**Hand-over after the visit to the regional police bomb squad**

They need a remotely operated bomb disposal robot with an arm. It goes up to a suspect car, bag or pipe, looks at it, lifts it or sets a tool on it, while the crew stays behind cover. We expect to build 60 a year.

**Getting there**
- As it drives, it passes an 820 mm doorway. Stripped by hand, without tools, it passes a 700 mm gap.
- It climbs stairs of 35° and keeps up with a walking officer at 5 km/h.
- It rides in a van with a 1.75 m load opening, on a 300 kg tail lift.

**Working**
- 11 kg at full reach, with at least 1.7 m from shoulder to fingertips. Close in, 25 kg.
- It grips objects up to 160 mm across.
- The operator looks into car windows from at least 1.4 m up.
- The squad's own tools hang on two 14 mm thick lugs with holes for 8 mm pins, 70 mm apart. Two tools are carried at once.
- Four separate firing circuits, each giving at least 1 A into a 2 ohm initiator. One stop must kill all motion and firing but leave the pictures on.
- Radio control, with a cable as fallback.

**Conditions**
- Outdoors, IP65, -20 to 60 °C.
- Two hours of mixed work. The crew changes batteries without tools.

**Money and shop**
- Works cost should stay below 80,000 euros.
- We are a small robot builder with our own machine shop. There is no budget for moulds or casting patterns, and we have one certified welder.

**Design reasoning**

**Staying upright with a long arm**

I start with tipping, because 11 kg at the end of a long arm in an 820 mm doorway decides the chassis. I budget 250 kg in all, 49 kg of it arm. With the payload, I estimate 573 N m about the shoulder: 11 × 9.81 × 1.88 m = 203 N m from the load, the rest from the arm itself. Those 60 kg then act 573 / (60 × 9.81) = 0.97 m ahead of the shoulder. The shoulder sits 398 mm ahead of the middle between the axles, so they act 1.37 m ahead of it.

On four wheels with axles 187 mm from the middle, the load has 60 × 1.18 = 71 kg m about the front axle. The other 201 kg, taken at the middle, hold 38. It falls over. A long fixed track would cure that and climb stairs, but it would always be about 1.5 m long. I choose track arms that swing on the axles, 431 mm to their idlers. Lowered, the front pair touches the ground 616 mm ahead: 45 kg m against 124. Raised, they shorten the chassis to about 1.06 m.

Tracks alone are too slow. At the gearmotors' 500°/s, a belt whose cord runs at 127.5 mm gives 4.0 km/h. Tyres of 356 mm on the same axles give 5.6 km/h, so I fit both. Each wheel slides on a hexagon and comes off with one hand lever.

Two 1,200 W right-angle gearmotors drive one wheel on each side, and a main track carries the drive to the other. A 35° stair asks 250 × 9.81 × sin 35° = 1,410 N. That is 125 N m from each motor on tyres, or 90 on tracks, against 120 rated and 200 peak.

**A hull made from plate**

With no patterns, the hull is a weldment: two 12 mm sides of 6061, a 5 mm bent pan of 5052 and a sill frame. Welding moves the axle seats, so both sides are bored in line afterwards. Bearing cases go in from above and are screwed from outside, so an axle unit can be changed without touching a weld. Only the hull and the radio's box with its bracket need the welder.

One drive turns each pair of track arms, and a 50 mm cross tube takes the second arm along. With the other end on its track arms too, lifting one end asks about half the weight on 431 mm, or 529 N m. With the arm forward I estimate up to 780. A landing can ask far more, so each driven arm has a friction clutch inside its sprocket. Ten spring stacks of 2,330 N on two linings slip at 2 × 23.3 kN × 0.30 × 0.071 m = 990 N m, or 1,320 at a friction of 0.40. The gear's peak is 840, and it survives 1,530 for a moment.

**Eight joints, two drives**

The shoulder swings 229°, from between the track arms to folded back over the hull. A cylinder on a plain lever cannot pass 180°, so the drives are coaxial. Each is a cartridge: a 160:1 strain wave gear behind a crossed roller bearing, then a frameless motor, a brake and a ring-shaped servo drive, all hollow.

- **Large:** turret, shoulder, elbow and both pairs of track arms, 580 N m rated and 840 peak. At 70% efficiency the shoulder asks 573 / (160 × 0.7) = 5.1 N m of a 5.6 N m motor. The 6 N m brake holds 960 at the output.
- **Small:** forearm roll, wrist pitch and gripper roll, 140 rated and 229 peak. The wrist sees 11 × 9.81 × 0.715 = 77 N m, plus about 49 from hand and gripper.

The elbow needs less than 370 N m, and a middle size would be lighter. The cost aim decides against it: a third size means another family of housings, shafts and hubs at 60 robots a year. Only the turret's output differs. The whole arm stands on it, so it has a 120 × 150 bearing where the other large drives have 100 × 125.

Shoulder and elbow are forks. One cheek is screwed to the drive's output; the other runs on a plain bush round the housing's neck. Housings, cheeks and tube ends are milled or turned from 6061 stock, with bearing seat and gear pilot cut in one set-up. The drives' hubs and the gripper's links and fingers are 7075, rotor shafts and spindles 42CrMo4, and the sleeves under the seals stainless.

**A gripper that turns without end**

The gripper roll has no stops, and I want no slip ring beside firing circuits. So the grip motor stays in the hand and turns an M12 screw through the hollow roll joint. The thread's lead angle is 3°, well under its friction angle, so the grip holds without power. A bronze nut works two parallel linkages with 88 mm links, which open the pads to 187 mm. Of 2,300 N at the nut, each crank gets half, on a line 22 mm from its pivot. That alone gives 1,150 × 22 / 88 = 288 N at each jaw; the slant of crank and link raises it to at least 330.

**Leads, power and the stop**

Two leads, 8 and 7 mm thick, run side by side through the 20 mm bores of turret and shoulder. Only the thinner one goes on past the elbow, through the 13 mm bores of forearm roll and wrist pitch. In-line connectors of 11 mm fit every way, so each length is threaded ready made. Four leads to the mast's top coil inside its tube. Three come out there, for antenna, actuator and camera, the last with a loop for pan and tilt.

I put the average draw at 350 W, or 29 Ah at 24 V over two hours. Lithium would save weight, but the cost aim favoured two common 12 V 35 Ah lead batteries, which turn out too small. They lie on the deck under a latched hood, with keyed plugs.

The stop button opens the contactor. That cuts every drive and the firing circuits, and the brakes fall in. Computer, radio and the three cameras on hull and mast have their own feed. On the hand's supply the gripper camera still goes dark with the arm, so the computer must feed it through the hand lead's sixth signal way, apart from the firing circuits. One switch and resistor for all four firing circuits, as modelled, fire only one at a time, so each must get its own. It passes 24 / (13 + 2) = 1.6 A, and its post stays shorted until armed and selected.

**Eyes**

A fixed mast with the camera at just 1.4 m would put the antenna's tip at 1.70 m, only 50 mm under the van's opening. A square tube that slides 300 mm on a 400 N actuator gives more of both: the camera rises to 1.58 m, and the tip comes down to 1.57 m for the van.

**Building and servicing it**

The hull is welded, bored and coated, and the cartridges are built on the bench. Axle units, gearmotors and the electrics tray go in through the deck opening. Running gear follows, then the deck and the turret's drive, then batteries and wheels. The arm grows outward, each lead plugged before its cap closes. Hand, gripper, mast and radio come last. Motor, brake and gear unscrew from behind each bearing. Gears, motors, servo drives, bearings, belts, tyres, cameras and radio are bought.

**Against the brief**

- **820 mm doorway:** met, 735 mm over the tyres.
- **700 mm gap:** met, 614 mm. The stub axles set that; the tracks alone are about 460 wide, but two of the stubs carry the drive and must stay.
- **1.75 m opening:** met with the mast down, 1,574 mm.
- **300 kg:** met on my estimate of 250; to be weighed.
- **5 km/h:** met, 5.6.
- **35° stairs:** to be tested. On tyres the motors run slightly over their rating, so I still have to work out how warm a long flight makes them.
- **Reach:** met, 1.90 m with the jaws wide open and more as they close.
- **11 kg at full reach:** ahead, with the front arms lowered, it doesn't tip, but there is next to nothing in hand at the shoulder: 573 N m of its 580, and a thin object, which the jaws hold 50 mm further out, asks 578. Both rest on an estimated arm, so this isn't shown until the arm is weighed; if it asks more than 580, it must be lightened. To the side it is missed: the centre of mass moves out 258 mm, with the tyres' middle at 301, which leaves 43 mm where I want 100. The computer cuts the reach there. Question to the squad: will it do if the robot turns to face such a load?
- **25 kg close in:** met by the drives: beside the arm's own 370 N m at full stretch, the shoulder has 210 left, or 25 kg at 0.86 m. The load chart allows 29 kg, but only with the hand hanging. Held level, 29 kg would ask 252 N m of the wrist. A smooth object then hangs on the pads' friction, which must be about 0.4: to be tested wet. That is no margin against dropping a bomb: missed for a smooth object, until the grip motor has twice the reduction. At 660 N a jaw, 25 × 9.81 / (2 × 660) = 0.19 is enough. The jaws then move at half the speed, and screw, bearing and links must be worked out again.
- **160 mm grip:** met, 187.
- **Camera at 1.4 m:** met, 1.58 m raised.
- **Tools:** met, two mounts with 14.5 mm slots and pins 70 mm apart.
- **Firing and stop:** 1.6 A in each circuit by calculation. All four at once would take 4 × 1.6 = 6.4 A of the hand lead's 20. But they still share one switch and resistor, and the two on each side of the hand share a black post. If its wire breaks, the current of one goes back through the other's initiator and shorting relay, 24 / (13 + 2 + 2) = 1.4 A, and can fire both. So they aren't separate yet: missed, until each has its own switch, resistor, black post and wire. The stop cuts motion and firing, but also the gripper camera's picture: missed, until the computer feeds that camera. Its button also sits on the robot, and the crew can't open this circuit from behind cover: missed, until the console is chosen. The console needs a stop button with a fail-safe receiver on the robot, which opens the contactor on command and when radio and cable both fall silent. The stop circuit is tested on every robot.
- **Radio and cable:** met on the robot, which has a radio and a tether socket; the cable itself and the operator's console are still to be chosen.
- **IP65 and temperature:** to be tested. The eight joints have X-rings or O-rings, wheels and grip screw only their bearings' seals, and covers have gaskets.
- **Two hours:** missed at 350 W on one charge. At this rate I expect a lead battery to give some 70% of its 35 Ah, or 25 Ah, which lasts about 1.7 hours when warm and less in the cold. Two lithium iron phosphate batteries of the same case size must replace them, which have to bear the drives' peak current and give 350 × 2 = 700 Wh at -20 °C: to be timed in the cold. They mustn't be charged in frost, not even by motors that brake downhill, which need a resistor for that current; ballast makes up the weight they save, so that the tipping sums hold.
- **Battery change without tools:** met: the hood has two hand latches, the plugs pull out, and each battery lifts out with its leads.
- **80,000 euros:** not costed; bought parts and shop hours must be added up before release. Two drive sizes, stock material and few welds serve it; lithium batteries don't.

Three more compromises remain. Standing up on the front arms runs their drive over its rating for some seconds: 780 / (160 × 0.7) = 7.0 N m of a 5.6 N m motor, whose peak torque and heating are still to be checked. After a clutch slips, the arms must be zeroed again on level ground. Until then the computer could trust front arms that don't touch the ground, and let the robot tip. So it must count a pair only after the pair has lifted its end of the hull by two degrees on the tilt sensor, with the big arm folded back, and only while it keeps the tyres there 13 mm clear. The lift puts 250 × 9.81 × 187 / 803 = 571 N on 429 mm, or 245 N m, and proves that the pair touches the ground. The clutch proves itself as the arm reaches out: when the centre of mass comes over the front axle, where the wheels alone would tip, the pair carries 261 × 9.81 × 374 / 803 = 1,193 N, or 512 N m. If the clutch slips before that, the hull only sags onto its tyres, and the computer must stop the arm. With the tyres down, full reach asks (71 - 38) × 9.81 = 324. With them clear, the pair carries (60 × 1.56 + 201 × 0.187) / 0.803 = 163 kg, or about 690 N m, which brake and clutch hold. It takes time, as it is due again after each drive and each move of the pair; without it, the computer must allow only the reach that the wheels hold. The gripper's own lugs hide the jaws from its camera for much of each turn; I must ask the squad whether the mast camera's view will do then.

**Still to be done**

The model that follows doesn't have the lithium batteries with their resistor and ballast, the grip motor's higher reduction, a switch, resistor, black post and wire for each firing circuit, the gripper camera's feed from the computer, the computer's check of the track arms or the stop from behind cover yet. It isn't released before they are in and tested, and the squad has answered.

design.py (build123d, millimetres) builds the pieces and their assembly, and ends with product, the parts list, where each made piece names the folder of its shop programs. Its other words: bodies: what moves as one, the first standing still; joins: how the copies of a body hold; joints: a tree, each at 0 in the pose drawn; loops: pins that close a linkage; couples: gears, screws, belts and cables; rolls: how it runs on the floor; cables: drawn only; order: each copy with the way it comes from, and how far; show: about six seconds of the product at work; along: threaded on before the wire is fixed; yearly: how many are made in a year; spec: the ratings, loads, sizes and flows of such a product; drives: what moves each axis; tools: tool points with their payload. Part 1 of 6:

FILE: design.py
"""Bomb disposal robot: four wheels, two main tracks, four track arms, a six-axis arm with a gripper, and a camera mast."""

from collections import defaultdict
from contextlib import contextmanager
from dataclasses import dataclass, replace
from math import asin, atan2, copysign, cos, degrees, hypot, radians, sin, tan

from build123d import *


# The robot faces -y; +x is its left.
YEARLY = 60
PAYLOAD_KG = 11
MASS_KG = 250

TURRET_ANGLE, UPPER_ARM_ANGLE, FOREARM_ANGLE = 13, 145, -3
ROLL_ANGLE, WRIST_ANGLE, LINK_ANGLE = 26, 59, 39.5
FRONT_ARM_ANGLE, REAR_ARM_ANGLE, PAN_ANGLE = 7, 3, -42

# Screws and fits
PITCH = {3: 0.5, 4: 0.7, 5: 0.8, 6: 1, 8: 1.25, 10: 1.5, 12: 1.75}
PANEL_PITCH = {12: 1.5, 16: 1.5, 20: 1.5}  # of glands, sockets, switches and aerials
CLEAR = {3: 3.4, 4: 4.5, 5: 5.5, 6: 6.6, 8: 9, 10: 11, 12: 13.5}
COUNTERBORE = {3: 6.5, 4: 8, 5: 10, 6: 11, 8: 15, 10: 18}
LEAD = 0.5  # lead-in chamfer
SLIP, TIGHT, HOT_TIGHT = 0.06, 0.02, 0.05  # off and on the shaft; the last keeps a turning steel ring tight in aluminium up to 85 C
DOWEL_SLIP, DOWEL_ROOM = 0.03, 0.2  # the second where a pilot centres, so that any drive fits any link
GASKET, GASKET_SET, FOAM, FOAM_SET = 1, 0.85, 3, 2  # as cut, and as squeezed
SEALING_WASHER, SEALING_WASHER_T, M8_WASHER, M10_WASHER = {3: 7, 4: 8.5, 5: 10}, 1, (8.4, 16, 1.6), (10.5, 20, 2)

# Hull
HULL_HALF, SIDE_T, PAN_T, PAN_BEND = 127, 12, 5, 8
HULL_IN = HULL_HALF - SIDE_T
NOSE, TAIL, BELLY, CHIN, CHIN_BACK, SILL = -348, 275, 92, 184, -290, 312
DECK_FRONT, DECK_TOP, BLOCK_TOP, BLOCK_SEAT, BLOCK_ROOF = -185, 332, 370, 358, 338
SILL_X = HULL_HALF - SIDE_T / 2
DECK_SCREW_Y, BLOCK_SCREW_Y = (-160, -40, 110, 245), (-320, -260, -200)
FRAME_T, FRAME_W, FRAME_BAR, DECK_REBATE = 6, 8, 12, SILL + FOAM_SET
DRIVE_LENS, DRIVE_LAMPS = (12, 245), ((46, 251), (46, 222))
DRIVE_CAMERA_SCREWS = ((11, 269), (53, 270), (68, 255), (68, 216), (12, 216))
CABLE_BAR_X, CABLE_BAR_Z = (-37, 3, 43), 286
BATTERY, BATTERY_MID, BATTERY_SEAT, BATTERY_PAD = (195, 163, 130), 35, DECK_TOP - 4, (8, 6)  # the pad as cut, and as squeezed
BATTERY_TOP, PACK_HALF, POCKET_HALF = BATTERY_SEAT + BATTERY[2], BATTERY[1] + BATTERY_PAD[1] / 2, 99.5  # takes the largest BCI U1, 197 long
BATTERY_POST, BOOT, BATTERY_SOCKET, POCKET_DRAIN_Y = (75, 24), (28, 15, 24), (13, 26), (-80, 160)
HOOD_HALF, HOOD_T, HOOD_HEM = 104, 3, 358
LATCH_SCREW_Z, KEEPER_SCREWS = (402, 418), ((119, -14), (119, 14))
TURRET_SOCKET, CHARGE_SOCKET, HULL_VENT = (88, -290), (-92, 240), (92, -163)
DECK_EDGE_SCREW_Y, HULL_SIDE_SCREW, EARTH_SCREW = (-22, 14, 166, 202), (-305, 290), (62, -341)
HATCH, HATCH_LAND, HATCH_T, HATCH_SCREW_Y = (-82, 82, -112, 105), 12, 4, (-70, -3.5, 63)
TRAY_HALF, TRAY_T, TRAY_SCREW, RAIL, RAIL_Z, RAIL_SCREW_Y = 105, 3, (99, 88), (22, 12, 200), 199, 65
TRAY_TOP = RAIL_Z + RAIL[1] / 2 + TRAY_T
BOARD, BOARD_HOLES, BOARD_AT, BOARD_T, STANDOFF = (104, 130), (47, 60), (-42, -38), 1.6, 10
POWER_PLUGS = {"supply": (-27, 54), "return": (-9, 54), "arm": (-32.5, -53), "hand": (-10, -53), "front arms": (12.5, -53), "rear arms": (32.5, -53),
               "computer": (41, 36), "head": (41, 18), "lift": (41, 0), "socket": (41, -18)}
TRAY_UNITS = {"Traction controller": ((54, -46), (78, 86, 34)), "Computer": ((54, 46), (78, 86, 44)),
              "Contactor": ((-68, 66), (44, 52, 60)), "Main fuse": ((-16, 66), (48, 64, 30))}  # place, size

# Running gear: z runs outward along the axle, from the robot's middle
AXLE_Y, AXLE_Z = 187, 178
ARM_IN, ARM_T, ARM_LENGTH = 132, 12, 431
ARM_OUT = ARM_IN + ARM_T
TENSION_ROLLER, TENSION_R, BOGIE_X, BOGIE_R = (223, 48), 30, (170, 282), 31
ROLLER_BEARING, ROLLER_BEARING_Z, ROLLER_TIGHT, ROLLER_COLLAR = (17, 35, 10), (149.5, 170.5), 0.03, 22
SLOT_ANGLE, SLOT_HALF, SLOT_W, ROLLER_WASHER_T = -18.7, 26, 14, 2.5
CROSS_TUBE, CROSS_TUBE_D, CROSS_TUBE_CIRCLE = (249, -56), 50, 34
CROSS_PIN, CROSS_PIN_HOLE, CROSS_PIN_CIRCLE = (8, 28), 8.1, 37  # ISO 8752 spring pins, in drilled holes (H12)
SPINDLE_D, SPINDLE_FLANGE, AXLE_BEARING, AXLE_BEARING_Z, LOCKNUT_Z = 35, 8, (35, 62, 20), (162, 192), 212
# Slip clutch of a driven arm: ten stacks of 2330 N on two linings, friction 0.30 to 0.40, let go at 990 to 1320 N m; the gear gives 840 and bears 1530.
CLUTCH_JOURNAL, CLUTCH_DISC, CLUTCH_LINING, CLUTCH_RING, CLUTCH_CIRCLE, CLUTCH_SCREWS = 112, (166, 5), (116, 164, 2), (206, 13), 184, 10
DISC_SPRING, DISCS, STACK_SET = (20, 10.2, 1.25, 1.75), 5, 7  # DIN 2093: diameter, bore, thickness and free height; the stack's height as its screw sets it
SPROCKET_R, SPROCKET_IN, SPROCKET_FLANGE, SPROCKET_OUT, SPROCKET_TEETH, SPROCKET_RIM = 124.5, 147, 222, 226, 16, 133
IDLER_R, IDLER_IN, IDLER_OUT, IDLER_BEARING, IDLER_BEARING_Z = 114, 146, 190, (25, 52, 20.6), 156.5
BELT_W, BELT_T, CLEAT, CLEAT_PITCH, ARM_LANE, MAIN_LANE = 32, 6, (28, 12), 50, 168, 204
CORD, RIB_T, RIB_H = BELT_T / 2, 3, 6  # the belt's pitch is measured on its cord
MAIN_LIFT, TENSIONER_T, TENSIONER_SCREW, TENSIONER_SLOT = 13, 10, (13, 45), (28, 88)  # of the upper run; screws and slots are given below the roller
TENSIONER_RELIEF = (11, 3)  # from that far below the roller, and that deep
CASE_FLANGE, CASE_FLANGE_T, CASE_SCREW = 152, 12, (68, 49)
LUG_R, LUG_W, LUG_SUNK, FLANGE_CIRCLE, FLANGE_BORE = 10, 14, 2, 233, 212
LUG_PHASE = (180 / SPROCKET_TEETH - FRONT_ARM_ANGLE - REAR_ARM_ANGLE) / 2  # of the sprockets on their arms, so that both belts mesh
STUB_D, STUB_FLANGE, STUB_CIRCLE, STUB_HEX, STUB_HEX_Z, HALF_SHAFT_AF = 32, 8, 76, 27, 284, 17
HALF_SHAFT_Z, HALF_SHAFT_SEAT = (59.3, 244), 241.5  # the seat is where the broached socket ends
WHEEL_Z, TYRE_R, TYRE_HALF, RIM_SEAT, RIM_R, RIM_HALF, RIM_WEB, RIM_CIRCLE, HUB_D = 301, 178, 66, 76.2, 93, 52, 8, 108, 54
RIM_WALL, RIM_HEEL = 4, 2  # the barrel's wall at its lip, and the radius in the flange's root
HUB_IN, HUB_OUT = SPROCKET_OUT + STUB_FLANGE, WHEEL_Z + RIM_WEB
VALVE_ANGLE, VALVE_AT, VALVE_D = 30, 59, 7.5

# Turret and shoulder
TURRET_AT, TURRET_Z, TURRET_D, TURRET_CIRCLE, SKIRT_HEM = (-28, -276), 420, 170, 153, 399
HEAD_D, HEAD_STEP, HEAD_TOP = 166, 476, 540
HEAD_BORE, HEAD_GRIP, HEAD_LID, HEAD_LID_SCREW, CHEEK_CABLE_D = 50, 42, (34, 75), ((18, 68), (28, 24)), 25
SHOULDER_AHEAD, SHOULDER_Z, SHOULDER_R = 122, 622, 82
CHEEK_BOLTS, CHEEK_DOWELS, CHEEK_CABLE_Z = [(y, z) for y in (-62, 62) for z in (493, 523)], ((-62, 508), (62, 508)), 515
KNUCKLE_HALF, KNUCKLE_RIB_HALF, CHEEK_IN, OUTPUT_Z, WEB = 35, 12, 36, 54, 12
NECK_D, NECK_PLAY, NECK_LENGTH, BUSH_T, BUSH_LENGTH, NECK_CORD = 141, 0.2, 11, 1, 9, 2
SHOULDER_OUT, COVER_T, COVER_BOX_T, REAR_COVER_DEPTH, REAR_COVER_CIRCLE = 78, 10, 24, 36, 150
COVER_SCREWS = ((-155, -82), (-155, -122), (-104, -130))
CAP_D, CAP_BORE, CAP_WALL, CAP_FLANGE, CAP_CIRCLE, DEEP_CAP, FLAT_CAP = 148, 124, 3, 6, 138, 44, 30
REAR_CAP_D, REAR_CAP_BORE, REAR_CAP_WALL, REAR_CAP_CIRCLE = 150, 132, 2, 142  # at the elbow
SHOULDER_STOPS, ELBOW_SCREWS = ((122, -68), (118, 52)), ((70, -132),)  # the shoulder's stop at the stow end

# Upper arm, elbow and forearm
TUBE_D, TUBE_BORE, TUBE_COLLAR, TUBE_SPIGOT, TUBE_SCREWS, TUBE_SCREW_IN = 132, 122, 12, 25, 12, 12
TUBE_END_BOLTS, TUBE_END_GRIP = [(x, y) for x in (-20, 20) for y in (-44, 44)], 17
TUBE_END_CIRCLE, TUBE_END_STEP = 112, 15  # of the small screws round the cone
SHOULDER_FACE, UPPER_ARM, ELBOW_OFFSET, ELBOW_FACE, ELBOW_R, ELBOW_OUT = 140, 498, 85, 88, 75, 68
TUBE_LENGTH = UPPER_ARM - ELBOW_FACE - SHOULDER_FACE - 2 * TUBE_COLLAR
FOREARM_OFFSET, BRIDGE_BACK, BRIDGE_STEP, BRIDGE_FACE, BRIDGE_HALF = 62, 77, 111, 127, 70
BRIDGE_BOLTS, BRIDGE_CIRCLE = ((97, 118), (97, 6)), 120
BRIDGE_DOWELS, ELBOW_CABLE, ELBOW_CABLE_D, ELBOW_CABLE_DIP = ((97, 102), (97, 20)), (44, 33, 61), 12, 4  # the drilling's mouth, its size and its slant
FOREARM_BORE, FOREARM_ROOM, COLLAR_D, COLLAR_SEAM, COLLAR_CIRCLE, COLLAR_SCREW_Z = 108, 63, 158, 378, 144, 433
ROLL_SEAM, ROLL_Z, YOKE_FLOOR, YOKE_BORE, YOKE_PLUG_T, FOREARM = 450, 480, 512, 68, 8, 665
YOKE_CIRCLE, YOKE_STEP = 118, 30  # of the screws round each yoke's cone

# Wrist and hand: z runs along the hand, from the wrist axis
WRIST_R, WRIST_BOTTOM, WRIST_SEAM, WRIST_OUTPUT, WRIST_TOP, WRIST_CAP_DEPTH, WRIST_CIRCLE = 72, -62, 9, 33, 72, 42, 133
WRIST_BAND_R, WRIST_BAND_T = 74.5, 8
PITCH_DRIVE_ANGLE = -30  # turns its plugs toward the tongue
TONGUE_HALF, TONGUE_WALL, LOWER_TONGUE, UPPER_TONGUE, TONGUE_SCREW_Y = 50, 4, (-52, 4), (14, 66), 39
LOWER_SCREW_X, UPPER_SCREW_X, HARNESS_X, HARNESS_PITCH, HARNESS_T = (117, 141), (107, 131), (129, 119), 30, 3
HAND_OFFSET = 10  # of the hand's axis, along the wrist axis
YOKE_TIP, HAND_FLOOR, HAND_BACK, HAND_FRONT, HAND_BORE, HAND_SPIGOT, FLANGE_Z = 80, 143, 166, 420, 110, 16, 500
PORT_BOX_Z, PORT_BOX_Y, PORT_BOX_HALF, PORT_BOX_WALL, PORT_BOX_GROOVE = (182, 400), (38, 95), 55, 4, 386
PORT_BOX_SCREWS = [(x, z) for x in (-47, 47) for z in (189, 393)]
PORT_BOX_BEAK = ((67, 168), (69, 168), (95, 184))  # y and z of its sloping rear end
PORT_SOCKETS, LEAD_PEG, LEAD_PEG_AT, LEAD_PEG_IN = ((25, 215), (-12, 266)), (4, 16), (-39, 86), 5
GRIP_CAMERA = (35, 84)  # in the box's corner, 91 mm off the axis, from where it sees tool point and jaw pads past the flange
PORT_BOARD, PORT_BOARD_HOLES, PORT_BOARD_Z = (96, 96), (23, 39), 331
PORT_PLUGS = {"supply": (0, -39), "posts": (37, -40), "left socket": (41, -4), "right socket": (-41, -4),
              "roll": (41, 20), "grip": (-41, 20), "camera": (0, 32)}
STRIP_T, STRIP_HALF, STRIP_FRONT, STRIP_SCREW_Z, STRIP_TAIL_SCREW = 4, 15, 300, (211, 233, 272, 292), (72, 179)
POST_THREAD, POST_Y, POST_Z = 14, 78, (200, 222, 244)
MOUNT_X, MOUNT_BACK, MOUNT_BASE, MOUNT_HALF, MOUNT_SCREW_Z, RING_PIN_X, RING_PIN_Z = 63, 282, 20, 17, (300, 370), 96, (335, 405)
MOUNT_SIDE_X, MOUNT_SIDE_Z = 74, (320, 368)
MOUNT_SLOT = 14.5  # takes a tool's 14 mm lug
MOUNT_RAIL_X, MOUNT_RAIL_HALF = (TUBE_D / 2 + 0.5, 77), 6
MOTOR_PLATE_Z, MOTOR_PLATE_T, GRIP_MOTOR_CIRCLE, GRIP_SHAFT_AF, GRIP_SHAFT_Z, GRIP_SHAFT_SEAT = 352, 9, 32, 6, (350, 505), 504.2

# Gripper: in a finger's frame x runs along the hand and y outward
TOOL_D, TOOL_FRONT, GRIPPER_FOOT, GRIPPER_FRONT, GRIPPER_BARREL, GRIPPER_CIRCLE = 118, 512, 10, 600, 76, 100
GRIPPER_SCREW_ANGLES, PALM_SCREWS, PALM_T = (55, 90, 125, 235, 270, 305), [(x, y) for x in (-13, 13) for y in (-23, 23)], 5
PALM_D, NOSE_STEP = 67, 10  # the camera sees the tool point past this step
CLEVIS_HALF, LUG_HALF, LINK_HALF, FORK_HALF, HEEL_HALF, JAW_HALF = 16, 28, 15.8, 8.2, 8, 15
INNER_PIVOT, OUTER_PIVOT, LINK, LINK_R, PIN_D = (571, 43), (555, 72), 88, 11, 10
HEEL = (OUTER_PIVOT[0] - INNER_PIVOT[0], OUTER_PIVOT[1] - INNER_PIVOT[1])
KEEPER_T, KEEPER_TAIL, KEEPER_ANGLE, LUG_SCREW = 2, 22, 35, (536, 66)
JAW_FACE, PAD_X, PAD_LENGTH, PAD_T, TOOL_POINT, TIP_NOTCH = -30, (90, 136), 12, 3, 715, (10, 6)
CRANK_ANGLE, NUT_PIN_Y, NUT_PIN_D, THRUST_BEARING, THRUST_Z = -129, 21, 8, (12, 28, 12), FLANGE_Z + 2
KEEL_X, KEEL_HALF, GUIDE_W, GUIDE_PLAY, TIP_BUSH = (-22, 13), 22, 15, 0.08, (8, 10)  # the nut's keels, their grooves, and the bush at the screw's tip
THRUST_END = THRUST_Z + THRUST_BEARING[2]
LINK_SHUT, LINK_OPEN = -6.4, 72

# Mast, camera head and radio
MAST_AT, PEDESTAL, PEDESTAL_TOP, MAST_PLATE_T, MAST_BOLT = (74, 245), (64, 56, 4), 485, 12, 18
PEDESTAL_BOLT = (22, 10)
MAST_FOOT = PEDESTAL_TOP + MAST_PLATE_T
MAST_FLANGE, MAST_FLANGE_T, MAST_FLANGE_SCREW, MAST_FOOT_SCREW_Z = (46, 33), 6, (39, 23), 19
OUTER_MAST, INNER_MAST, MAST_CORNER, MAST_PLUG = (64, 4), (50, 3), 7, 32  # side and wall
OUTER_TOP, INNER_BOTTOM, INNER_TOP, MAST_HEAD_T, MAST_STROKE, ACTUATOR_X = 1040, 552, 1130, 12, 300, -54
NECK_CIRCLE, PAN_Z, TILT_Z = 56, 1210, 66
PAN_BOX, PAN_WALL, LID_T = (76, 82, 114), 6, 3
SERVO_D, SERVO_LENGTH, SERVO_CIRCLE, SERVO_OUT_D, SERVO_OUT_CIRCLE, SERVO_GAP = 48, 30, 40, 26, 18, 2
CAMERA_W, CAMERA_Y, CAMERA_HALF, CAMERA_WALL, LENS_X, WINDOW_D = 78, (-58, 62), 33, 5, -40, 36
RADIO_AT, RADIO_BOX, RADIO_WALL, RADIO_Z, RADIO_END_T = (-20, 378), (200, 100), 4, (481, 701), 6
WHIPS, TETHER_SOCKET, RADIO_SCREWS = ((-74, -26), (58, -26)), (-80, -26), ((-22, 98), (15, 98))
BRACKET_X, BRACKET_T, BRACKET_SCREWS, TETHER_GUIDE = -22, 10, ((-46, 304), (2, 304)), (-92, 292)
ANTENNA_AT, ANTENNA_RISE, ANTENNA_ARM_W, ANTENNA_FOOT_Y, ANTENNA_LENGTH, ANTENNA_THREAD = (20, 158), 70, 24, 46, 250, 8
REAR_CAMERA_Z, DECK_GLAND, GLAND_THREAD, LAMP_STUD, SHOE_BORE = 462, (-40, 244), 8, 9, 30
STOP_BUTTON, KEY_SWITCH = (45, 170), (-35, 170)  # on the radio box's rear face, clear of all that moves
RADIO_VENT, MAST_KNOB_Z, PAN_BOX_SCREW_Z = (-30, 6), -10, (6, 84)


@dataclass(frozen=True)
class Cartridge:
    """Sizes of a joint drive: a cup-type strain wave component set with its catalogue sizes (CSG-2A), behind a crossed roller bearing
    of the 18 series (SX0118). Its output face is z = 0, and the rest lies behind"""
    name: str
    size: int  # of the gear
    flange: float  # circular spline
    spline_t: float
    pilot: float
    pilot_t: float
    case_circle: float
    case_bolt: int
    case_bolt_length: int
    cup: float  # flexspline
    cup_depth: float
    boss: tuple  # diameter, bore and thickness
    boss_circle: float
    boss_bolt: int
    boss_bolt_length: int
    boss_grip: float
    output: str  # names the bearing, and the pieces round it
    ring: tuple  # bore, diameter and width
    sleeve: float
    retainer_t: float
    neck: float  # diameter of the retainer, and of what carries it
    retainer_circle: float
    retainer_bolts: int
    retainer_bolt: tuple  # kind, thread and length
    out_circle: float
    out_bolts: int
    out_bolt: int
    recess: float
    stator: float  # motor
    air_gap: float
    stack: float
    barrel: float
    housing_flange: float
    bearing: tuple
    rotor_bore: float
    motor_lead: float
    tube: tuple  # diameter and bore
    brake: float
    brake_circle: float
    driver: float
    case_bolts = 12
    boss_bolts = 8
    retainer_top = -2.5
    room = -2  # floor of the driven piece's recess
    brake_t = 12
    brake_hub_t = 8
    driver_t = 10
    plug_t = 8
    encoder_t = 3
    encoder_gap = 0.5  # to the read head

    @property
    def dowel(self):
        """Diameter and length; half of it stands in the hub."""
        return self.out_bolt, 2 * self.out_bolt + 4

    @property
    def face(self):
        """Of the piece that carries the bearing."""
        return self.retainer_top - self.retainer_t

    @property
    def ring_z(self):
        return self.face - self.ring[2]

    @property
    def boss_z(self):
        return self.ring_z - 3

    @property
    def floor(self):
        """Of the hub's recess, where the flexspline's screws bear."""
        return self.boss_z + self.boss_grip

    @property
    def seat(self):
        """Of the circular spline."""
        return self.boss_z - self.cup_depth

    @property
    def back(self):
        return self.seat - self.spline_t

    @property
    def register(self):
        """On the circular spline's back; it centres the motor housing."""
        return max(self.pilot, self.stator)

    @property
    def wave_bore(self):
        return self.bearing[0] + 3

    @property
    def stator_end(self):
        return self.back - 3 - self.stack

    @property
    def brake_z(self):
        return self.stator_end - 4 - self.bearing[2]

    @property
    def driver_z(self):
        return self.brake_z - self.brake_t

    @property
    def end(self):
        return self.driver_z - self.driver_t

    @property
    def driver_recess(self):
        """The motor ring's read head lies in its wall, the output ring's in its floor."""
        return self.brake_circle - 10

    @property
    def hub_seat(self):
        """On the rotor shaft, for the brake's hub."""
        return self.bearing[0] - 1

    @property
    def nut_thread(self):
        return self.bearing[0] - 3

    @property
    def nut_z(self):
        return self.brake_z - self.brake_hub_t

    @property
    def motor_ring(self):
        """Bore of the motor's encoder ring, and height of the shoulder that it lies against."""
        return self.bearing[0] + 1, self.driver_z - self.encoder_gap

    @property
    def tube_thread(self):
        return self.tube[0] - 2

    @property
    def tube_pilot(self):
        """Diameter of its seat in the hub, and height of that seat's floor."""
        return self.tube[0] - 0.5, self.boss_z - 1

    @property
    def output_ring(self):
        """As motor_ring."""
        return self.tube[0] - 2, self.end + 2 + self.encoder_gap + self.encoder_t


LARGE = Cartridge("Large", 40, flange=135, spline_t=17, pilot=110, pilot_t=4, case_circle=120, case_bolt=6, case_bolt_length=40,
                  cup=102, cup_depth=34, boss=(64, 32, 4), boss_circle=50, boss_bolt=10, boss_bolt_length=25, boss_grip=11,
                  output="Large", ring=(100, 125, 13), sleeve=108, retainer_t=6.5, neck=143, retainer_circle=134, retainer_bolts=12, retainer_bolt=("Countersunk", 4, 16),
                  out_circle=84, out_bolts=8, out_bolt=8, recess=68,
                  stator=100, air_gap=70, stack=34, barrel=108, housing_flange=11, bearing=(35, 47, 7), rotor_bore=40, motor_lead=5.5,
                  tube=(26, 20), brake=80, brake_circle=70, driver=94)
SMALL = Cartridge("Small", 25, flange=85, spline_t=10, pilot=67, pilot_t=3, case_circle=75, case_bolt=4, case_bolt_length=60,
                  cup=63, cup_depth=24, boss=(40, 20, 3), boss_circle=30, boss_bolt=6, boss_bolt_length=16, boss_grip=7,
                  output="Small", ring=(70, 90, 10), sleeve=76, retainer_t=5.5, neck=108, retainer_circle=99, retainer_bolts=16, retainer_bolt=("Countersunk", 4, 16),
                  out_circle=56, out_bolts=6, out_bolt=6, recess=42,
                  stator=68, air_gap=42, stack=26, barrel=85, housing_flange=40, bearing=(25, 37, 7), rotor_bore=30, motor_lead=3.5,
                  tube=(18, 13), brake=56, brake_circle=48, driver=66)
# The whole arm stands on the turret's bearing: 655 N m at full reach, or 2.1 kN on the worst screw, a quarter of its preload.
SLEWING = replace(LARGE, output="Turret", ring=(120, 150, 16), sleeve=128, neck=TURRET_D, retainer_circle=160, retainer_bolts=24, retainer_bolt=("Cap", 5, 20), out_circle=100)
SHAFT_SEAL_CORD, CABLE_NOTCH, CABLE_NOTCH_AT = 2.62, 21, 65
RETAINER_NIP, FINE_PITCH, THREAD_RELIEF, WAVE_FLAT, HUB_FLAT = 0.1, 1, (0.65, 2), 1, 0.8  # the relief's depth and width
GUARD_R, GUARD_WALL, GUARD_Z, GUARD_HALF, GUARD_FOOT, GUARD_GRIP = 64.5, 1.5, (-100, -160), 62, 22, 4  # half and foot are angles
GEAR_RATIO = 160
# In-line connectors of the arm's leads; they pass every cable way
INLINE_D, INLINE_PLUG, INLINE_NOSE, INLINE_SOCKET, INLINE_BRANCH, CLIP, CLIP_RISE, INLINE_LANE = 11, 15, (8, 7), 24, 7.5, (8, 16), 7.5, 7
X, Y, Z = Vector(1, 0, 0), Vector(0, 1, 0), Vector(0, 0, 1)
BASE = (Align.CENTER, Align.CENTER, Align.MIN)


# ---- Sketches, places and holes

def outline(corners, plane=Plane.XY):
    """A polygon; a corner's third number is its radius, or its chamfer if negative."""
    area = sum(a[0] * b[1] - b[0] * a[1] for a, b in zip(corners, corners[1:] + corners[:1]))
    with BuildSketch(plane) as sketch:
        Polygon(*[c[:2] for c in (corners if area > 0 else corners[::-1])], align=None)
        for x, y, edge in (c for c in corners if len(c) > 2 and c[2]):
            corner = sketch.vertices().sort_by_distance((x, y, 0))[0]
            fillet(corner, edge) if edge > 0 else chamfer(corner, -edge)
    return sketch.sketch


def section(*corners):
    """Half the section of a round piece, as (r, z) corners."""
    return outline(list(corners), Plane.XZ)


def band(bore, d, z0, z1):
    return section((bore / 2, z0), (d / 2, z0), (d / 2, z1), (bore / 2, z1))


def oblong(x0, x1, y0, y1, radius=0, plane=Plane.XY):
    return outline([(x0, y0, radius), (x1, y0, radius), (x1, y1, radius), (x0, y1, radius)], plane)


def square(side, radius, z):
    return oblong(-side / 2, side / 2, -side / 2, side / 2, radius, level(z))


def hexagon(flats, z):
    return outline([polar(flats / 2 / cos(radians(30)), 60 * k) for k in range(6)], level(z))


def wrapped(circles, plane=Plane.XY, grow=0):
    """The face inside a cord laid anticlockwise round circles (x, y, r); it passes a circle of negative r on the other side."""
    circles, runs, edges = [(x, y, r + grow) for x, y, r in circles], [], []
    for (x0, y0, r0), (x1, y1, r1) in zip(circles, circles[1:] + circles[:1]):
        heading = atan2(y1 - y0, x1 - x0) - asin((r1 - r0) / hypot(x1 - x0, y1 - y0))
        side = Vector(sin(heading), -cos(heading))
        runs.append((Vector(x0, y0) + side * r0, Vector(x1, y1) + side * r1))
    for (start, end), (following, _) in zip(runs, runs[1:] + runs[:1]):
        edges.append(Edge.make_line(start, end))
        if (following - end).length > 1e-6:
            edges.append(Edge.make_tangent_arc(end, end - start, following))
    return plane * Face(Wire(edges))


def polar(r, angle):
    return r * cos(radians(angle)), r * sin(radians(angle))


def level(z):
    return Plane.XY.offset(z)


def spot(x, y, z, out=Z):
    """The place of a hole or screw; its own z points out of the work."""
    return Plane((x, y, z), z_dir=out).location


def spots(points, z, out=Z):
    return [spot(x, y, z, out) for x, y in points]


def ring(d, count, z, out=Z, start=0, centre=(0, 0)):
    return [Pos(*centre) * spot(*polar(d / 2, start + 360 * k / count), z, out) for k in range(count)]


def radial(d, z, angles):
    return [spot(*polar(d / 2, a), z, polar(1, a) + (0,)) for a in angles]


def around(count):
    return [360 * (k + 0.5) / count for k in range(count)]


def corners(x, y, centre=(0, 0)):
    return [(centre[0] + a * x, centre[1] + b * y) for a in (-1, 1) for b in (-1, 1)]


def lifted(places, by):
    return [place * Pos(0, 0, by) for place in places]


def sink(places, *profile):
    """Takes a round hollow of (r, z) corners out of the part, at each place."""
    floor = [(0, profile[-1][1])] if profile[-1][0] else []
    tool = Solid.revolve(section((0, profile[0][1]), *profile, *floor).face(), 360, Axis.Z)
    add([place * tool for place in places], mode=Mode.SUBTRACT)


def drill(places, d, depth, above=0):
    sink(places, (d / 2, above), (d / 2, -depth))


def drill_blind(places, d, depth):
    sink(places, (d / 2, 0), (d / 2, -depth), (0, -depth - d / 2 * tan(radians(31))))


def tap(places, m, reach, above=0):
    """A blind thread for a screw that goes in by reach, with the tap drill's hole and point under it."""
    core, depth = (m - PITCH[m]) / 2, reach + 2 * PITCH[m]
    floor = depth + 2 * PITCH[m]
    sink(places, (m / 2, above), (m / 2, -depth), (core, -depth), (core, -floor), (0, -floor - core * tan(radians(31))))


def ream(places, d, depth):
    """A blind reamed hole, with the drill's hole and point under it."""
    core = round(d - 0.25, 1) / 2
    sink(places, (d / 2, 0), (d / 2, -depth), (core, -depth), (core, -depth - 0.5), (0, -depth - 0.5 - core * tan(radians(31))))


def counterbore(places, m, grip, above):
    """Room for a cap screw whose head bears at each place."""
    sink(places, (COUNTERBORE[m] / 2, above), (COUNTERBORE[m] / 2, 0), (CLEAR[m] / 2, 0), (CLEAR[m] / 2, -grip))


def notch(places, m, above):
    """Room for a cap screw's head, open toward the rim of a round piece."""
    r = COUNTERBORE[m] / 2 + 0.5
    for place in places:
        x, y, z = place.position
        out = Vector(x, y).normalized()
        extrude(wrapped([(x + out.X * reach, y + out.Y * reach, r) for reach in (-0.2, 3 * r)], level(z)), above, dir=Plane(place).z_dir, mode=Mode.SUBTRACT)


def scallop(places, m, grip, above):
    """As a counterbore, but open toward the rim."""
    notch(places, m, above)
    drill(places, CLEAR[m], grip)


def countersink(places, m, depth):
    """For ISO 10642."""
    sink(places, (1.12 * m, 0), (CLEAR[m] / 2, CLEAR[m] / 2 - 1.12 * m), (CLEAR[m] / 2, -depth))


def break_top(part, z, size):
    """Chamfers the outer edge of the faces at that height."""
    faces = [f for f in part.faces().filter_by(Plane.XY) if abs(f.center().Z - z) < 1e-6]
    chamfer([e for f in faces for e in f.outer_wire().edges()], size)


def case_bolts(c, z, out=Z):
    return ring(c.case_circle, c.case_bolts, z, out, 180 / c.case_bolts)


def output_bolts(c, z):
    return ring(c.out_circle, c.out_bolts, z, start=180 / c.out_bolts)


def boss_bolts(c, z):
    return ring(c.boss_circle, c.boss_bolts, z)


def retainer_screws(c, z):
    return ring(c.retainer_circle, c.retainer_bolts, z)


def dowels(c, z):
    return ring(c.out_circle, 2, z)


def brake_bolts(c, z):
    return ring(c.brake_circle, 3, z, -Z, 90)


def ring_seat(c, z, through):
    """The seat of a crossed roller bearing whose output face is at z, its retainer's threads, and the bore behind it."""
    race, relief = c.ring[1] / 2, (c.ring[0] + c.ring[1]) / 4 + 1
    sink([Pos(0, 0, z)], (race + LEAD, c.face), (race, c.face - LEAD), (race, c.ring_z), (relief, c.ring_z), (relief, c.boss_z - 1), (c.pilot / 2, c.boss_z - 1), (c.pilot / 2, through))
    tap(retainer_screws(c, z + c.face), c.retainer_bolt[1], c.retainer_bolt[2] - c.retainer_t)


def case_seat(c, z):
    """With the pilot bore and the threads for the circular spline, from behind."""
    ring_seat(c, z, c.seat)
    tap(case_bolts(c, z + c.seat, -Z), c.case_bolt, c.case_bolt_length - c.spline_t - c.housing_flange)


def output_room(c, z, web, rim, room=0):
    """Room for the retainer, down to the rim, then pilot and cable bore, in the piece that a cartridge turns."""
    room, way = max(room, c.neck + 1) / 2, c.tube[0] / 2 + 2
    sink([Pos(0, 0, z)], (way, web), (way, 0), (c.sleeve / 2, 0), (c.sleeve / 2, c.room + LEAD), (c.sleeve / 2 + LEAD, c.room), (room, c.room), (room, rim - z))


def output_seat(c, z, web, rim, room=0):
    """With the screw holes and dowel holes through its web."""
    output_room(c, z, web, rim, room)
    drill(output_bolts(c, z + web), CLEAR[c.out_bolt], web)
    drill(dowels(c, z + web), c.dowel[0] + DOWEL_ROOM, web)


def flats(across, z0, z1):
    """Two flats on a shaft."""
    for side in (-1, 1):
        extrude(oblong(side * across / 2, side * across, -across, across, 0, level(z0)), z1 - z0, mode=Mode.SUBTRACT)


def gasket(face, screws=(), m=4, thickness=GASKET):
    with BuildPart() as p:
        extrude(face, thickness)
        if screws:
            drill(spots(screws, thickness), CLEAR[m], thickness)
    return p.part


def annulus(bore, d):
    return Face(Wire.make_circle(d / 2), [Wire.make_circle(bore / 2)])


def frame_of(outer, inner):
    return Face(outer.face().outer_wire(), [inner.face().outer_wire()])


def in_plan(places):
    return [(place.position.X, place.position.Y) for place in places]


# ---- Joint cartridges

def motor_housing(c):
    """The brake clamps the rear bearing's outer ring against its shoulder. A notch in the large flange lets the arm's cables by."""
    bore, race, flange, shoulder = c.stator / 2, (c.bearing[1] - TIGHT) / 2, c.back - c.housing_flange, c.brake_z + c.bearing[2]
    outside = [(c.flange / 2, flange, -LEAD), (c.barrel / 2, flange)] * (c.barrel < c.flange)
    register = [(bore, c.back - 2.5), (c.register / 2, c.back - 2.5)] * (c.register > c.stator)
    with BuildPart() as p:
        revolve(section(*register, (c.register / 2, c.back, -LEAD), (c.flange / 2, c.back, -LEAD), *outside, (c.barrel / 2, c.brake_z, -1), (race, c.brake_z, -LEAD),
                        (race, shoulder), (race - 2, shoulder), (race - 2, c.stator_end - 2), (bore - 1.5, c.stator_end - 2), (bore - 1.5, c.stator_end), (bore, c.stator_end)), Axis.Z)
        drill(case_bolts(c, c.back), CLEAR[c.case_bolt], c.housing_flange)
        drill(brake_bolts(c, c.brake_z), 4, c.stator_end - 2 - c.brake_z)
        drill([spot(lead_radius(c), 0, c.stator_end - 2)], c.motor_lead + 1, c.stator_end - 2 - c.brake_z)  # motor leads
        if outside:
            extrude(wrapped([(x, 0, CABLE_NOTCH / 2) for x in (CABLE_NOTCH_AT, c.flange)], level(flange)), c.housing_flange, mode=Mode.SUBTRACT)
            tap(guard_screws(c.barrel), 4, 12 - GUARD_GRIP)
    return p.part


def guard_screws(d):
    return radial(d, (LARGE.stator_end - 2 + LARGE.brake_z) / 2, [side * (GUARD_HALF - GUARD_FOOT / 2) for side in (-1, 1)])


def make_cable_guard():
    """Stands on the motor's barrel by two feet, and keeps the leads off the cheek and the cap that turn round them"""
    (front, rear), barrel, room, lip = GUARD_Z, LARGE.barrel / 2, GUARD_R - GUARD_WALL, 16
    with BuildPart() as p:
        hood = section((room, front, 0.5), (GUARD_R, front), (GUARD_R, rear, 18), (lip, rear), (lip, rear + GUARD_WALL, 0.5), (room, rear + GUARD_WALL, 18 - GUARD_WALL))
        revolve(Rot(0, 0, -GUARD_HALF) * hood, Axis.Z, 2 * GUARD_HALF)
        for start in (-GUARD_HALF, GUARD_HALF - GUARD_FOOT):
            revolve(Rot(0, 0, start) * band(2 * barrel, 2 * GUARD_R, LARGE.brake_z - 3, front), Axis.Z, GUARD_FOOT)
        sink(guard_screws(LARGE.barrel + 2 * GUARD_GRIP), (4.5, GUARD_R - barrel), (4.5, 0), (CLEAR[4] / 2, 0), (CLEAR[4] / 2, -GUARD_GRIP - 1))
    return p.part


def lead_radius(c):
    return (c.brake + c.motor_lead) / 2 + 0.25


def rotor_shaft(c):
    """Its nose floats in the front bearing; the encoder nut clamps the brake's hub and the rear bearing against its shoulder. Flats drive the wave generator and that hub."""
    bore, seat, wave, rotor = c.tube[0] / 2 + 0.5, c.bearing[0] / 2, (c.wave_bore + TIGHT) / 2, (c.rotor_bore - SLIP) / 2
    hub, crest, root, shoulder = (c.hub_seat - TIGHT) / 2, c.nut_thread / 2, c.nut_thread / 2 - THREAD_RELIEF[0], c.brake_z + c.bearing[2]
    nose, front, (tail, relief) = c.seat + 0.5 + c.bearing[2], c.seat + 0.7, shaft_thread(c)
    with BuildPart() as p:
        revolve(section((bore, nose), (seat - TIGHT / 2, nose, -LEAD), (seat - TIGHT / 2, front), (wave, front, -LEAD), (wave, c.back), (rotor, c.back),
                        (rotor, c.stator_end + 2), (seat + 4, c.stator_end + 2), (seat + 4, shoulder + 3), (seat + 1.5, shoulder + 3), (seat + 1.5, shoulder),
                        (seat + TIGHT / 4, shoulder), (seat + TIGHT / 4, c.brake_z + 1), (hub, c.brake_z + 0.3), (hub, relief + THREAD_RELIEF[1], -0.3),
                        (root, relief + THREAD_RELIEF[1]), (root, relief), (crest, relief), (crest, tail, -THREAD_RELIEF[0]), (bore, tail)), Axis.Z)
        flats(c.wave_bore - 2 * WAVE_FLAT - SLIP, c.back, front)
        flats(c.hub_seat - 2 * HUB_FLAT - SLIP, relief, c.brake_z + 0.3)
    return p.part


def shaft_thread(c):
    """Its two ends."""
    return c.motor_ring[1] - c.encoder_t, c.nut_z + 1 - THREAD_RELIEF[1]


def encoder_nut(c):
    """Carries the motor's encoder ring against a shoulder, and comes off with it; a peg spanner takes its two slots."""
    (seat, shoulder), bore, neck = c.motor_ring, c.nut_thread / 2, c.bearing[0] / 2 + 2
    seat, tail = (seat - SLIP) / 2, shoulder - c.encoder_t
    with BuildPart() as p:
        revolve(section((bore, c.nut_z), (neck, c.nut_z, -0.3), (neck, shoulder), (seat, shoulder), (seat, tail, -0.3), (bore, tail)), Axis.Z)
        extrude(oblong(-neck, neck, -2.25, 2.25, 0, level(tail)), 1.5, mode=Mode.SUBTRACT)
    return p.part


def cable_tube(c):
    """Screws into the hub, by the flats on its tail, until its pilot seats; a shoulder then sets the output's encoder ring to the read head. Its mouths are rounded for the cables that twist in it."""
    (pilot, stop), (seat, shoulder), outer, bore, crest = c.tube_pilot, c.output_ring, c.tube[0] / 2, c.tube[1] / 2, c.tube_thread / 2
    pilot, seat, root, relief, pilot_end = (pilot - SLIP) / 2, (seat - SLIP) / 2, crest - THREAD_RELIEF[0], stop + THREAD_RELIEF[1], stop - 8
    with BuildPart() as p:
        revolve(section((bore, c.end, 0.6), (seat, c.end, -0.3), (seat, shoulder), (outer, shoulder), (outer, pilot_end - 1), (pilot, pilot_end), (pilot, stop), (root, stop),
                        (root, relief), (crest, relief), (crest, c.floor, -THREAD_RELIEF[0]), (bore, c.floor, 0.6)), Axis.Z)
        flats(c.output_ring[0] - 1 - SLIP, c.end, shoulder - c.encoder_t)
    return p.part


def clamp_ring(c):
    """Takes the flexspline's screws inside the cup, and carries the rotor's front bearing."""
    (d, bore, t), race, mouth = c.boss, (c.bearing[1] - TIGHT) / 2, c.seat + 1
    shoulder = mouth + c.bearing[2]
    with BuildPart() as p:
        revolve(section((bore / 2, c.boss_z - t, -LEAD), (d / 2, c.boss_z - t, -LEAD), (d / 2, shoulder + 2), (race + 3, shoulder + 2), (race + 3, mouth, -LEAD), (race, mouth, -LEAD),
                        (race, shoulder), (race - 2, shoulder), (race - 2, shoulder + 0.5), (bore / 2, shoulder + 0.5)), Axis.Z)
        tap(boss_bolts(c, c.boss_z - t), c.boss_bolt, c.boss_bolt_length - c.boss_grip - t)
    return p.part


def output_hub(c, geared=True):
    """Sits in the crossed roller bearing. Its spigot centres flexspline and clamp ring; where there is no gear, it is bored through."""
    journal, shoulder, spigot, tip = (c.ring[0] - TIGHT) / 2, c.sleeve / 2, (c.boss[1] - TIGHT) / 2, c.boss_z - c.boss[2] - 3
    pilot, stop, crest = c.tube_pilot[0] / 2, c.tube_pilot[1], c.tube_thread / 2
    inside = [(c.boss[0] / 2, c.boss_z + 0.5), (c.boss[0] / 2, c.boss_z), (spigot, c.boss_z), (spigot, tip, -0.3), (pilot, tip, -LEAD),
              (pilot, stop), (crest, stop), (crest, c.floor), (c.recess / 2, c.floor)] if geared else [(c.recess / 2, c.boss_z + 0.5, -LEAD)]
    with BuildPart() as p:
        revolve(section((c.recess / 2, 0, -LEAD), (journal, 0, -LEAD), (journal, c.ring_z), (shoulder, c.ring_z), (shoulder, c.boss_z + 0.5, -LEAD), *inside), Axis.Z)
        drill(output_bolts(c, 0), c.out_bolt, -c.boss_z - 0.5)
        ream(dowels(c, 0), c.dowel[0] + TIGHT, c.dowel[1] / 2 + 1)
        if geared:
            drill(boss_bolts(c, c.floor), CLEAR[c.boss_bolt], c.boss_grip)
    return p.part


def seal_sleeve(c):
    """The driven piece clamps it, and with it the bearing's inner ring; the shaft seal runs on it.
    It is matched to its hub and bearing by length, so that it stands level with the hub's face."""
    bore, outer = (c.ring[0] + 2 * SLIP) / 2, (c.sleeve - SLIP) / 2
    with BuildPart() as p:
        revolve(section((bore, c.face, -0.3), (outer, c.face, -LEAD), (outer, 0, -LEAD), (bore, 0, -0.3)), Axis.Z)
    return p.part


def seal_z(c):
    return (c.face + 0.5 + c.retainer_top) / 2


def retainer(c):
    """Its lip stands proud, so that the screws clamp the bearing's outer ring before the rim seats. Its groove squeezes the X-ring an eighth."""
    bore, root, relief, half = c.sleeve / 2 + 0.25, (c.sleeve - SLIP) / 2 + 0.875 * SHAFT_SEAL_CORD, (c.ring[0] + c.ring[1]) / 4 + 1, 1.5
    (kind, m, _), lip, rim = c.retainer_bolt, c.ring[1] / 2, c.face + RETAINER_NIP
    with BuildPart() as p:
        revolve(section((bore, c.retainer_top), (c.neck / 2, c.retainer_top, -LEAD), (c.neck / 2, rim), (lip + 1, rim), (lip, c.face), (relief, c.face), (relief, c.face + 0.5), (bore, c.face + 0.5),
                        (bore, seal_z(c) - half), (root, seal_z(c) - half), (root, seal_z(c) + half), (bore, seal_z(c) + half)), Axis.Z)
        if kind == "Countersunk":
            countersink(retainer_screws(c, c.retainer_top), m, c.retainer_t)
        else:
            drill(retainer_screws(c, c.retainer_top), CLEAR[m], c.retainer_t)
    return p.part


def make_large_motor_housing():
    return motor_housing(LARGE)


def make_small_motor_housing():
    return motor_housing(SMALL)


def make_large_rotor_shaft():
    return rotor_shaft(LARGE)


def make_small_rotor_shaft():
    return rotor_shaft(SMALL)


def make_large_encoder_nut():
    return encoder_nut(LARGE)


def make_small_encoder_nut():
    return encoder_nut(SMALL)


def make_large_cable_tube():
    return cable_tube(LARGE)


def make_small_cable_tube():
    return cable_tube(SMALL)


def make_large_clamp_ring():
    return clamp_ring(LARGE)


def make_small_clamp_ring():
    return clamp_ring(SMALL)


def make_large_hub():
    return output_hub(LARGE)


def make_small_hub():
    return output_hub(SMALL)


def make_turret_hub():
    return output_hub(SLEWING)


def make_pivot_hub():
    return output_hub(LARGE, False)


def make_large_seal_sleeve():
    return seal_sleeve(LARGE)


def make_small_seal_sleeve():
    return seal_sleeve(SMALL)


def make_turret_seal_sleeve():
    return seal_sleeve(SLEWING)


def make_large_retainer():
    return retainer(LARGE)


def make_small_retainer():
    return retainer(SMALL)


def make_turret_retainer():
    return retainer(SLEWING)


def plain_ring(bore, d, z0, z1):
    with BuildPart() as p:
        revolve(band(bore, d, z0, z1), Axis.Z)
    return p.part


def flatted_ring(bore, flat, d, z0, z1):
    """A hub whose bore has two flats of that depth."""
    with BuildPart() as p:
        with BuildSketch(level(z0)):
            Circle(bore / 2)
            Rectangle(bore - 2 * flat, bore, mode=Mode.INTERSECT)
        hole = extrude(amount=z1 - z0, mode=Mode.PRIVATE)
        revolve(band(0, d, z0, z1), Axis.Z)
        add(hole, mode=Mode.SUBTRACT)
    return p.part


def make_reducer_case(c):
    """The circular spline."""
    teeth, pilot, register = c.cup / 2 + 0.03, (c.pilot - TIGHT) / 2, (c.register - TIGHT) / 2
    with BuildPart() as p:
        revolve(section((teeth, c.seat + c.pilot_t), (pilot, c.seat + c.pilot_t, -LEAD), (pilot, c.seat), (c.flange / 2, c.seat, -LEAD), (c.flange / 2, c.back, -LEAD),
                        (register, c.back), (register, c.back - 2, -LEAD), (teeth, c.back - 2)), Axis.Z)
        drill(case_bolts(c, c.seat), CLEAR[c.case_bolt], c.spline_t)
    return p.part


def make_reducer_output(c):
    """The flexspline: boss, diaphragm and cup."""
    (d, bore, t), top, r = c.boss, c.boss_z, c.cup / 2
    with BuildPart() as p:
        revolve(section((bore / 2, top), (d / 2, top), (d / 2, top - 1), (r, top - 1), (r, c.back), (r - 1, c.back), (r - 1, top - 2), (d / 2, top - 2), (d / 2, top - t), (bore / 2, top - t)), Axis.Z)
        drill(boss_bolts(c, top), CLEAR[c.boss_bolt], t)
    return p.part


def make_wave_generator(c):
    return flatted_ring(c.wave_bore, WAVE_FLAT, c.cup - 2.06, c.back, c.seat - 1)


def make_stator(c):
    inner, outer, front = c.air_gap / 2 + 0.5, (c.stator - SLIP) / 2, c.back - 3
    with BuildPart() as p:
        revolve(section((inner, front), (outer, front, -LEAD), (outer, c.stator_end), (inner, c.stator_end)), Axis.Z)
    return p.part


def make_rotor(c):
    return plain_ring(c.rotor_bore, c.air_gap, c.stator_end + 2, c.back - 4)


def make_brake_body(c):
    with BuildPart() as p:
        revolve(band(c.bearing[0] + 5.1, c.brake, c.driver_z, c.brake_z), Axis.Z)
        drill(brake_bolts(c, c.driver_z), CLEAR[4], c.brake_t)
    return p.part


def make_brake_hub(c):
    return flatted_ring(c.hub_seat, HUB_FLAT, c.bearing[0] + 5, c.nut_z, c.brake_z)


def make_motor_encoder(c):
    bore, shoulder = c.motor_ring
    return plain_ring(bore, c.driver_recess - 2 * c.encoder_gap, shoulder - c.encoder_t, shoulder)


def make_output_encoder(c):
    bore, shoulder = c.output_ring
    return plain_ring(bore, c.brake_circle - 18, shoulder - c.encoder_t, shoulder)


def make_servo_drive(c):
    """Ring-shaped, with the read heads of both encoders in its recess, and its power stage and plugs on the back."""
    recess, bore = c.driver_recess / 2, c.tube[0] / 2 + 0.5
    with BuildPart() as p:
        revolve(section((recess, c.driver_z), (c.driver / 2, c.driver_z), (c.driver / 2, c.end), (bore, c.end), (bore, c.end + 2), (recess, c.end + 2)), Axis.Z)
        drill(brake_bolts(c, c.end), CLEAR[4], c.driver_t)
        for angle in (30, 150, 270):
            with Locations(Rot(0, 0, angle) * Pos(c.driver / 2 - 8, 0, c.end - c.plug_t / 2)):
                Box(8, 18, c.plug_t)
    return p.part


def make_shaft_seal(c):
    with BuildPart() as p:
        with Locations((0, 0, seal_z(c))):
            Torus((c.sleeve - SLIP + 0.875 * SHAFT_SEAL_CORD) / 2, SHAFT_SEAL_CORD / 2)
    return p.part


def make_roller_ring(c, outer):
    """One ring of a crossed roller bearing."""
    (bore, d, width), middle = c.ring, c.ring_z + c.ring[2] / 2
    edge, track = (d / 2, (bore + d) / 4 + 0.02) if outer else (bore / 2, (bore + d) / 4 - 0.02)
    with BuildPart() as p:
        revolve(section((edge, c.ring_z, -0.3), (track, c.ring_z), (track, middle - width / 4), (track + width / 4, middle), (track, middle + width / 4), (track, c.face), (edge, c.face, -0.3)), Axis.Z)
    return p.part


def make_inner_ring(bore, d, width):
    shoulder = (bore + 0.32 * (d - bore)) / 2
    with BuildPart() as p:
        revolve(section((bore / 2, 0, -0.3), (shoulder, 0), (shoulder, width), (bore / 2, width, -0.3)), Axis.Z)
    return p.part

def make_outer_ring(bore, d, width):
    """With its balls and shields."""
    inner, shield = (bore + 0.32 * (d - bore)) / 2 + 0.03, (bore + 0.68 * (d - bore)) / 2
    with BuildPart() as p:
        revolve(section((inner, 0.3), (shield, 0.3), (shield, 0), (d / 2, 0, -0.3), (d / 2, width, -0.3), (shield, width), (shield, width - 0.3), (inner, width - 0.3)), Axis.Z)
    return p.part


# ---- Connectors. The halves meet at z = 0, and x points away from the wall that carries them

def make_inline_plug():
    (nose, length), r = INLINE_NOSE, INLINE_D / 2
    nose = nose / 2 - 0.05
    with BuildPart() as p:
        revolve(section((0, -length), (nose, -length), (nose + 0.4, 2 - length), (nose, 2.4 - length), (nose, 0), (r, 0), (r, INLINE_PLUG, -1), (0, INLINE_PLUG)), Axis.Z)
    return p.part


def make_inline_socket(branched=False):
    """The plug's bead clicks into its groove. A branched one has a second lead moulded in."""
    (bore, length), r = INLINE_NOSE, INLINE_D / 2
    bore = bore / 2
    with BuildPart() as p:
        revolve(section((0, -INLINE_SOCKET), (r, -INLINE_SOCKET), (r, 0), (bore, 0), (bore, 2.4 - length), (bore + 0.4, 2 - length), (bore + 0.4, -length), (0, -length)), Axis.Z)
        if branched:
            extrude(wrapped([(0, 0, r - 1), (0, INLINE_BRANCH, r - 1.5)], level(-INLINE_SOCKET)), 6)
    return p.part


def make_connector_clip():
    (width, length), r = CLIP, INLINE_D / 2
    with BuildPart() as p:
        with BuildSketch(level(-1)):
            Circle(r + 1.2)
            add(oblong(-CLIP_RISE, 0, -width / 2, width / 2))
            Circle(r, mode=Mode.SUBTRACT)
            add(oblong(r / 2, 2 * r, -2 * r, 2 * r), mode=Mode.SUBTRACT)
        extrude(amount=-length)
    return p.part


# ---- Screws

def make_screw(kind, m, length):
    """ISO 4762 cap, ISO 7380 button, ISO 7380-2 flanged or ISO 10642 countersunk."""
    cap_d = {3: 5.5, 4: 7, 5: 8.5, 6: 10, 8: 13, 10: 16, 12: 18}[m]
    button, high = {3: 5.7, 4: 7.6, 5: 9.5, 6: 10.5, 8: 14, 10: 17.5}.get(m, 0) / 2, 0.55 * m
    head = {"Cap": [(m / 2, 0), (cap_d / 2, 0), (cap_d / 2, m, -0.1 * m), (0, m)],
            "Button": [(m / 2, 0), (button, 0), (button, 0.15 * high), (0.8 * button, 0.65 * high), (0.45 * button, high), (0, high)],
            "Flanged": [(m / 2, 0), (1.3 * button, 0), (1.3 * button, 1.2), (button, 1.2), (0.8 * button, 0.8 * high), (0.45 * button, high), (0, high)],
            "Countersunk": [(m / 2, -0.62 * m), (1.12 * m, 0), (0, 0)]}[kind]
    with BuildPart() as p:
        revolve(section((0, -length), (m / 2, -length, -0.1 * m), *head), Axis.Z)
        extrude(hexagon(0.8 * m if kind == "Cap" else 0.63 * m, head[-1][1]), -(0.55 if kind == "Cap" else 0.35) * m, mode=Mode.SUBTRACT)
    return p.part


def make_thin_nut(m):
    """ISO 4035."""
    with BuildPart() as p:
        extrude(hexagon({8: 13, 10: 16, 12: 18}[m], 0), m / 2)
        drill([spot(0, 0, m / 2)], m, m / 2)
    return p.part


# ---- Hull

def hull_profile(top):
    bend = PAN_BEND + PAN_T
    return [(NOSE, top), (NOSE, CHIN, bend), (CHIN_BACK, BELLY, bend), (TAIL, BELLY, bend), (TAIL, top)]


def axle_screws(z):
    return spots(corners(*CASE_SCREW) + corners(*CASE_SCREW[::-1]), z)


TENSIONER_Z = AXLE_Z + SPROCKET_R + MAIN_LIFT - BOGIE_R


def hull_side(outer):
    """Drawn flat: x along the robot, y up; outer is the height of its outer face. The axles' bores are finished after welding."""
    out, bore = Z if outer else -Z, (LARGE.neck + SLIP) / 2
    with BuildPart() as p:
        extrude(outline(hull_profile(SILL)), SIDE_T)
        for y in (-AXLE_Y, AXLE_Y):
            drill([spot(y, AXLE_Z, SIDE_T)], 2 * bore, SIDE_T)
            countersink(spots([(y + a, AXLE_Z + b) for a, b in in_plan(axle_screws(0))], outer, out), 8, SIDE_T)
        countersink(spots([(y, RAIL_Z) for y in (-RAIL_SCREW_Y, RAIL_SCREW_Y)], outer, out), 5, SIDE_T)
        drill(spots([(side * TENSIONER_SCREW[0], TENSIONER_Z - TENSIONER_SCREW[1]) for side in (-1, 1)], SIDE_T), 8, SIDE_T)
        tap([spot(y, SILL, SIDE_T / 2, Y) for y in DECK_SCREW_Y + BLOCK_SCREW_Y], 6, 12)
        tap(spots([HULL_SIDE_SCREW], outer, out), 4, 6)
    return p.part


def make_left_hull_side():
    return hull_side(SIDE_T)


def make_right_hull_side():
    return hull_side(0)


def axle_case(back):
    """Its square flange lies against the hull side's inner face, and its neck in the side's bore; z = 0 is the output face"""
    c, wall = LARGE, HULL_IN - ARM_IN
    extrude(square(CASE_FLANGE, 10, wall), -CASE_FLANGE_T)
    revolve(section((0, c.face), (c.neck / 2, c.face, -LEAD), (c.neck / 2, wall), (c.flange / 2, wall), (c.flange / 2, back), (0, back)), Axis.Z)


PIVOT_BACK = HULL_IN - ARM_IN - CASE_FLANGE_T


def make_axle_case():
    with BuildPart() as p:
        axle_case(LARGE.seat)
        case_seat(LARGE, 0)
        drill(axle_screws(PIVOT_BACK + CASE_FLANGE_T), 8, CASE_FLANGE_T)
    return p.part


def make_pivot_case():
    """The same screws pass through it into the traction gearmotor, whose pilot stands in its bore."""
    with BuildPart() as p:
        axle_case(PIVOT_BACK)
        ring_seat(LARGE, 0, PIVOT_BACK)
        drill(axle_screws(PIVOT_BACK + CASE_FLANGE_T), CLEAR[8], CASE_FLANGE_T)
    return p.part


def nose_spots(points, y=NOSE):
    return [spot(x, y, z, -Y) for x, z in points]


def make_hull_pan():
    with BuildPart() as p:
        with BuildSketch(Plane.YZ):
            outer = add(outline(hull_profile(SILL + 2 * PAN_T)))
            offset(outer, -PAN_T, mode=Mode.SUBTRACT)
            add(oblong(NOSE, TAIL, SILL, SILL + 2 * PAN_T), mode=Mode.SUBTRACT)
        extrude(amount=HULL_IN, both=True)
        drill(nose_spots([DRIVE_LENS]), 24.5, PAN_T)
        drill(nose_spots(DRIVE_LAMPS), 14.5, PAN_T)
        drill(nose_spots(DRIVE_CAMERA_SCREWS + tuple((x, CABLE_BAR_Z) for x in CABLE_BAR_X)), CLEAR[5], PAN_T)
    return p.part


def hatch(inset, radius, z=0):
    """The opening under the deck; a negative inset lies on the sill frame."""
    half = HULL_IN - FRAME_W - inset
    return oblong(-half, half, DECK_FRONT + FRAME_BAR + inset, TAIL - PAN_T - FRAME_W - inset, radius, level(z))


def make_sill_frame():
    """Ties the sides together under the turret block's rear wall, and carries the deck's gasket"""
    with BuildPart() as p:
        extrude(oblong(-HULL_IN, HULL_IN, DECK_FRONT - FRAME_BAR, TAIL - PAN_T, 0, level(SILL)), -FRAME_T)
        extrude(hatch(0, 4, SILL), -FRAME_T, mode=Mode.SUBTRACT)
    return p.part


def make_deck_gasket():
    return gasket(frame_of(hatch(0.3 - FRAME_W, 12), hatch(0, 4)), thickness=FOAM)


def sill_spots(ys, z):
    return spots([(x, y) for x in (-SILL_X, SILL_X) for y in ys], z)


def keeper_spots(z):
    return spots([(side * x, BATTERY_MID + y) for side in (-1, 1) for x, y in KEEPER_SCREWS], z)


def battery_ends():
    """For each battery, a frame on its terminal face, with y outward."""
    return [Pos(0, BATTERY_MID, BATTERY_SEAT) * Rot(0, 0, turn) * Pos(0, PACK_HALF) for turn in (180, 0)]


def battery_sockets():
    """Front plus and minus, then rear plus and minus."""
    return in_plan([end * Pos(side * BATTERY_SOCKET[0], BATTERY_SOCKET[1]) for end in battery_ends() for side in (1, -1)])


HATCH_SEAT = BATTERY_SEAT - HATCH_T - GASKET_SET
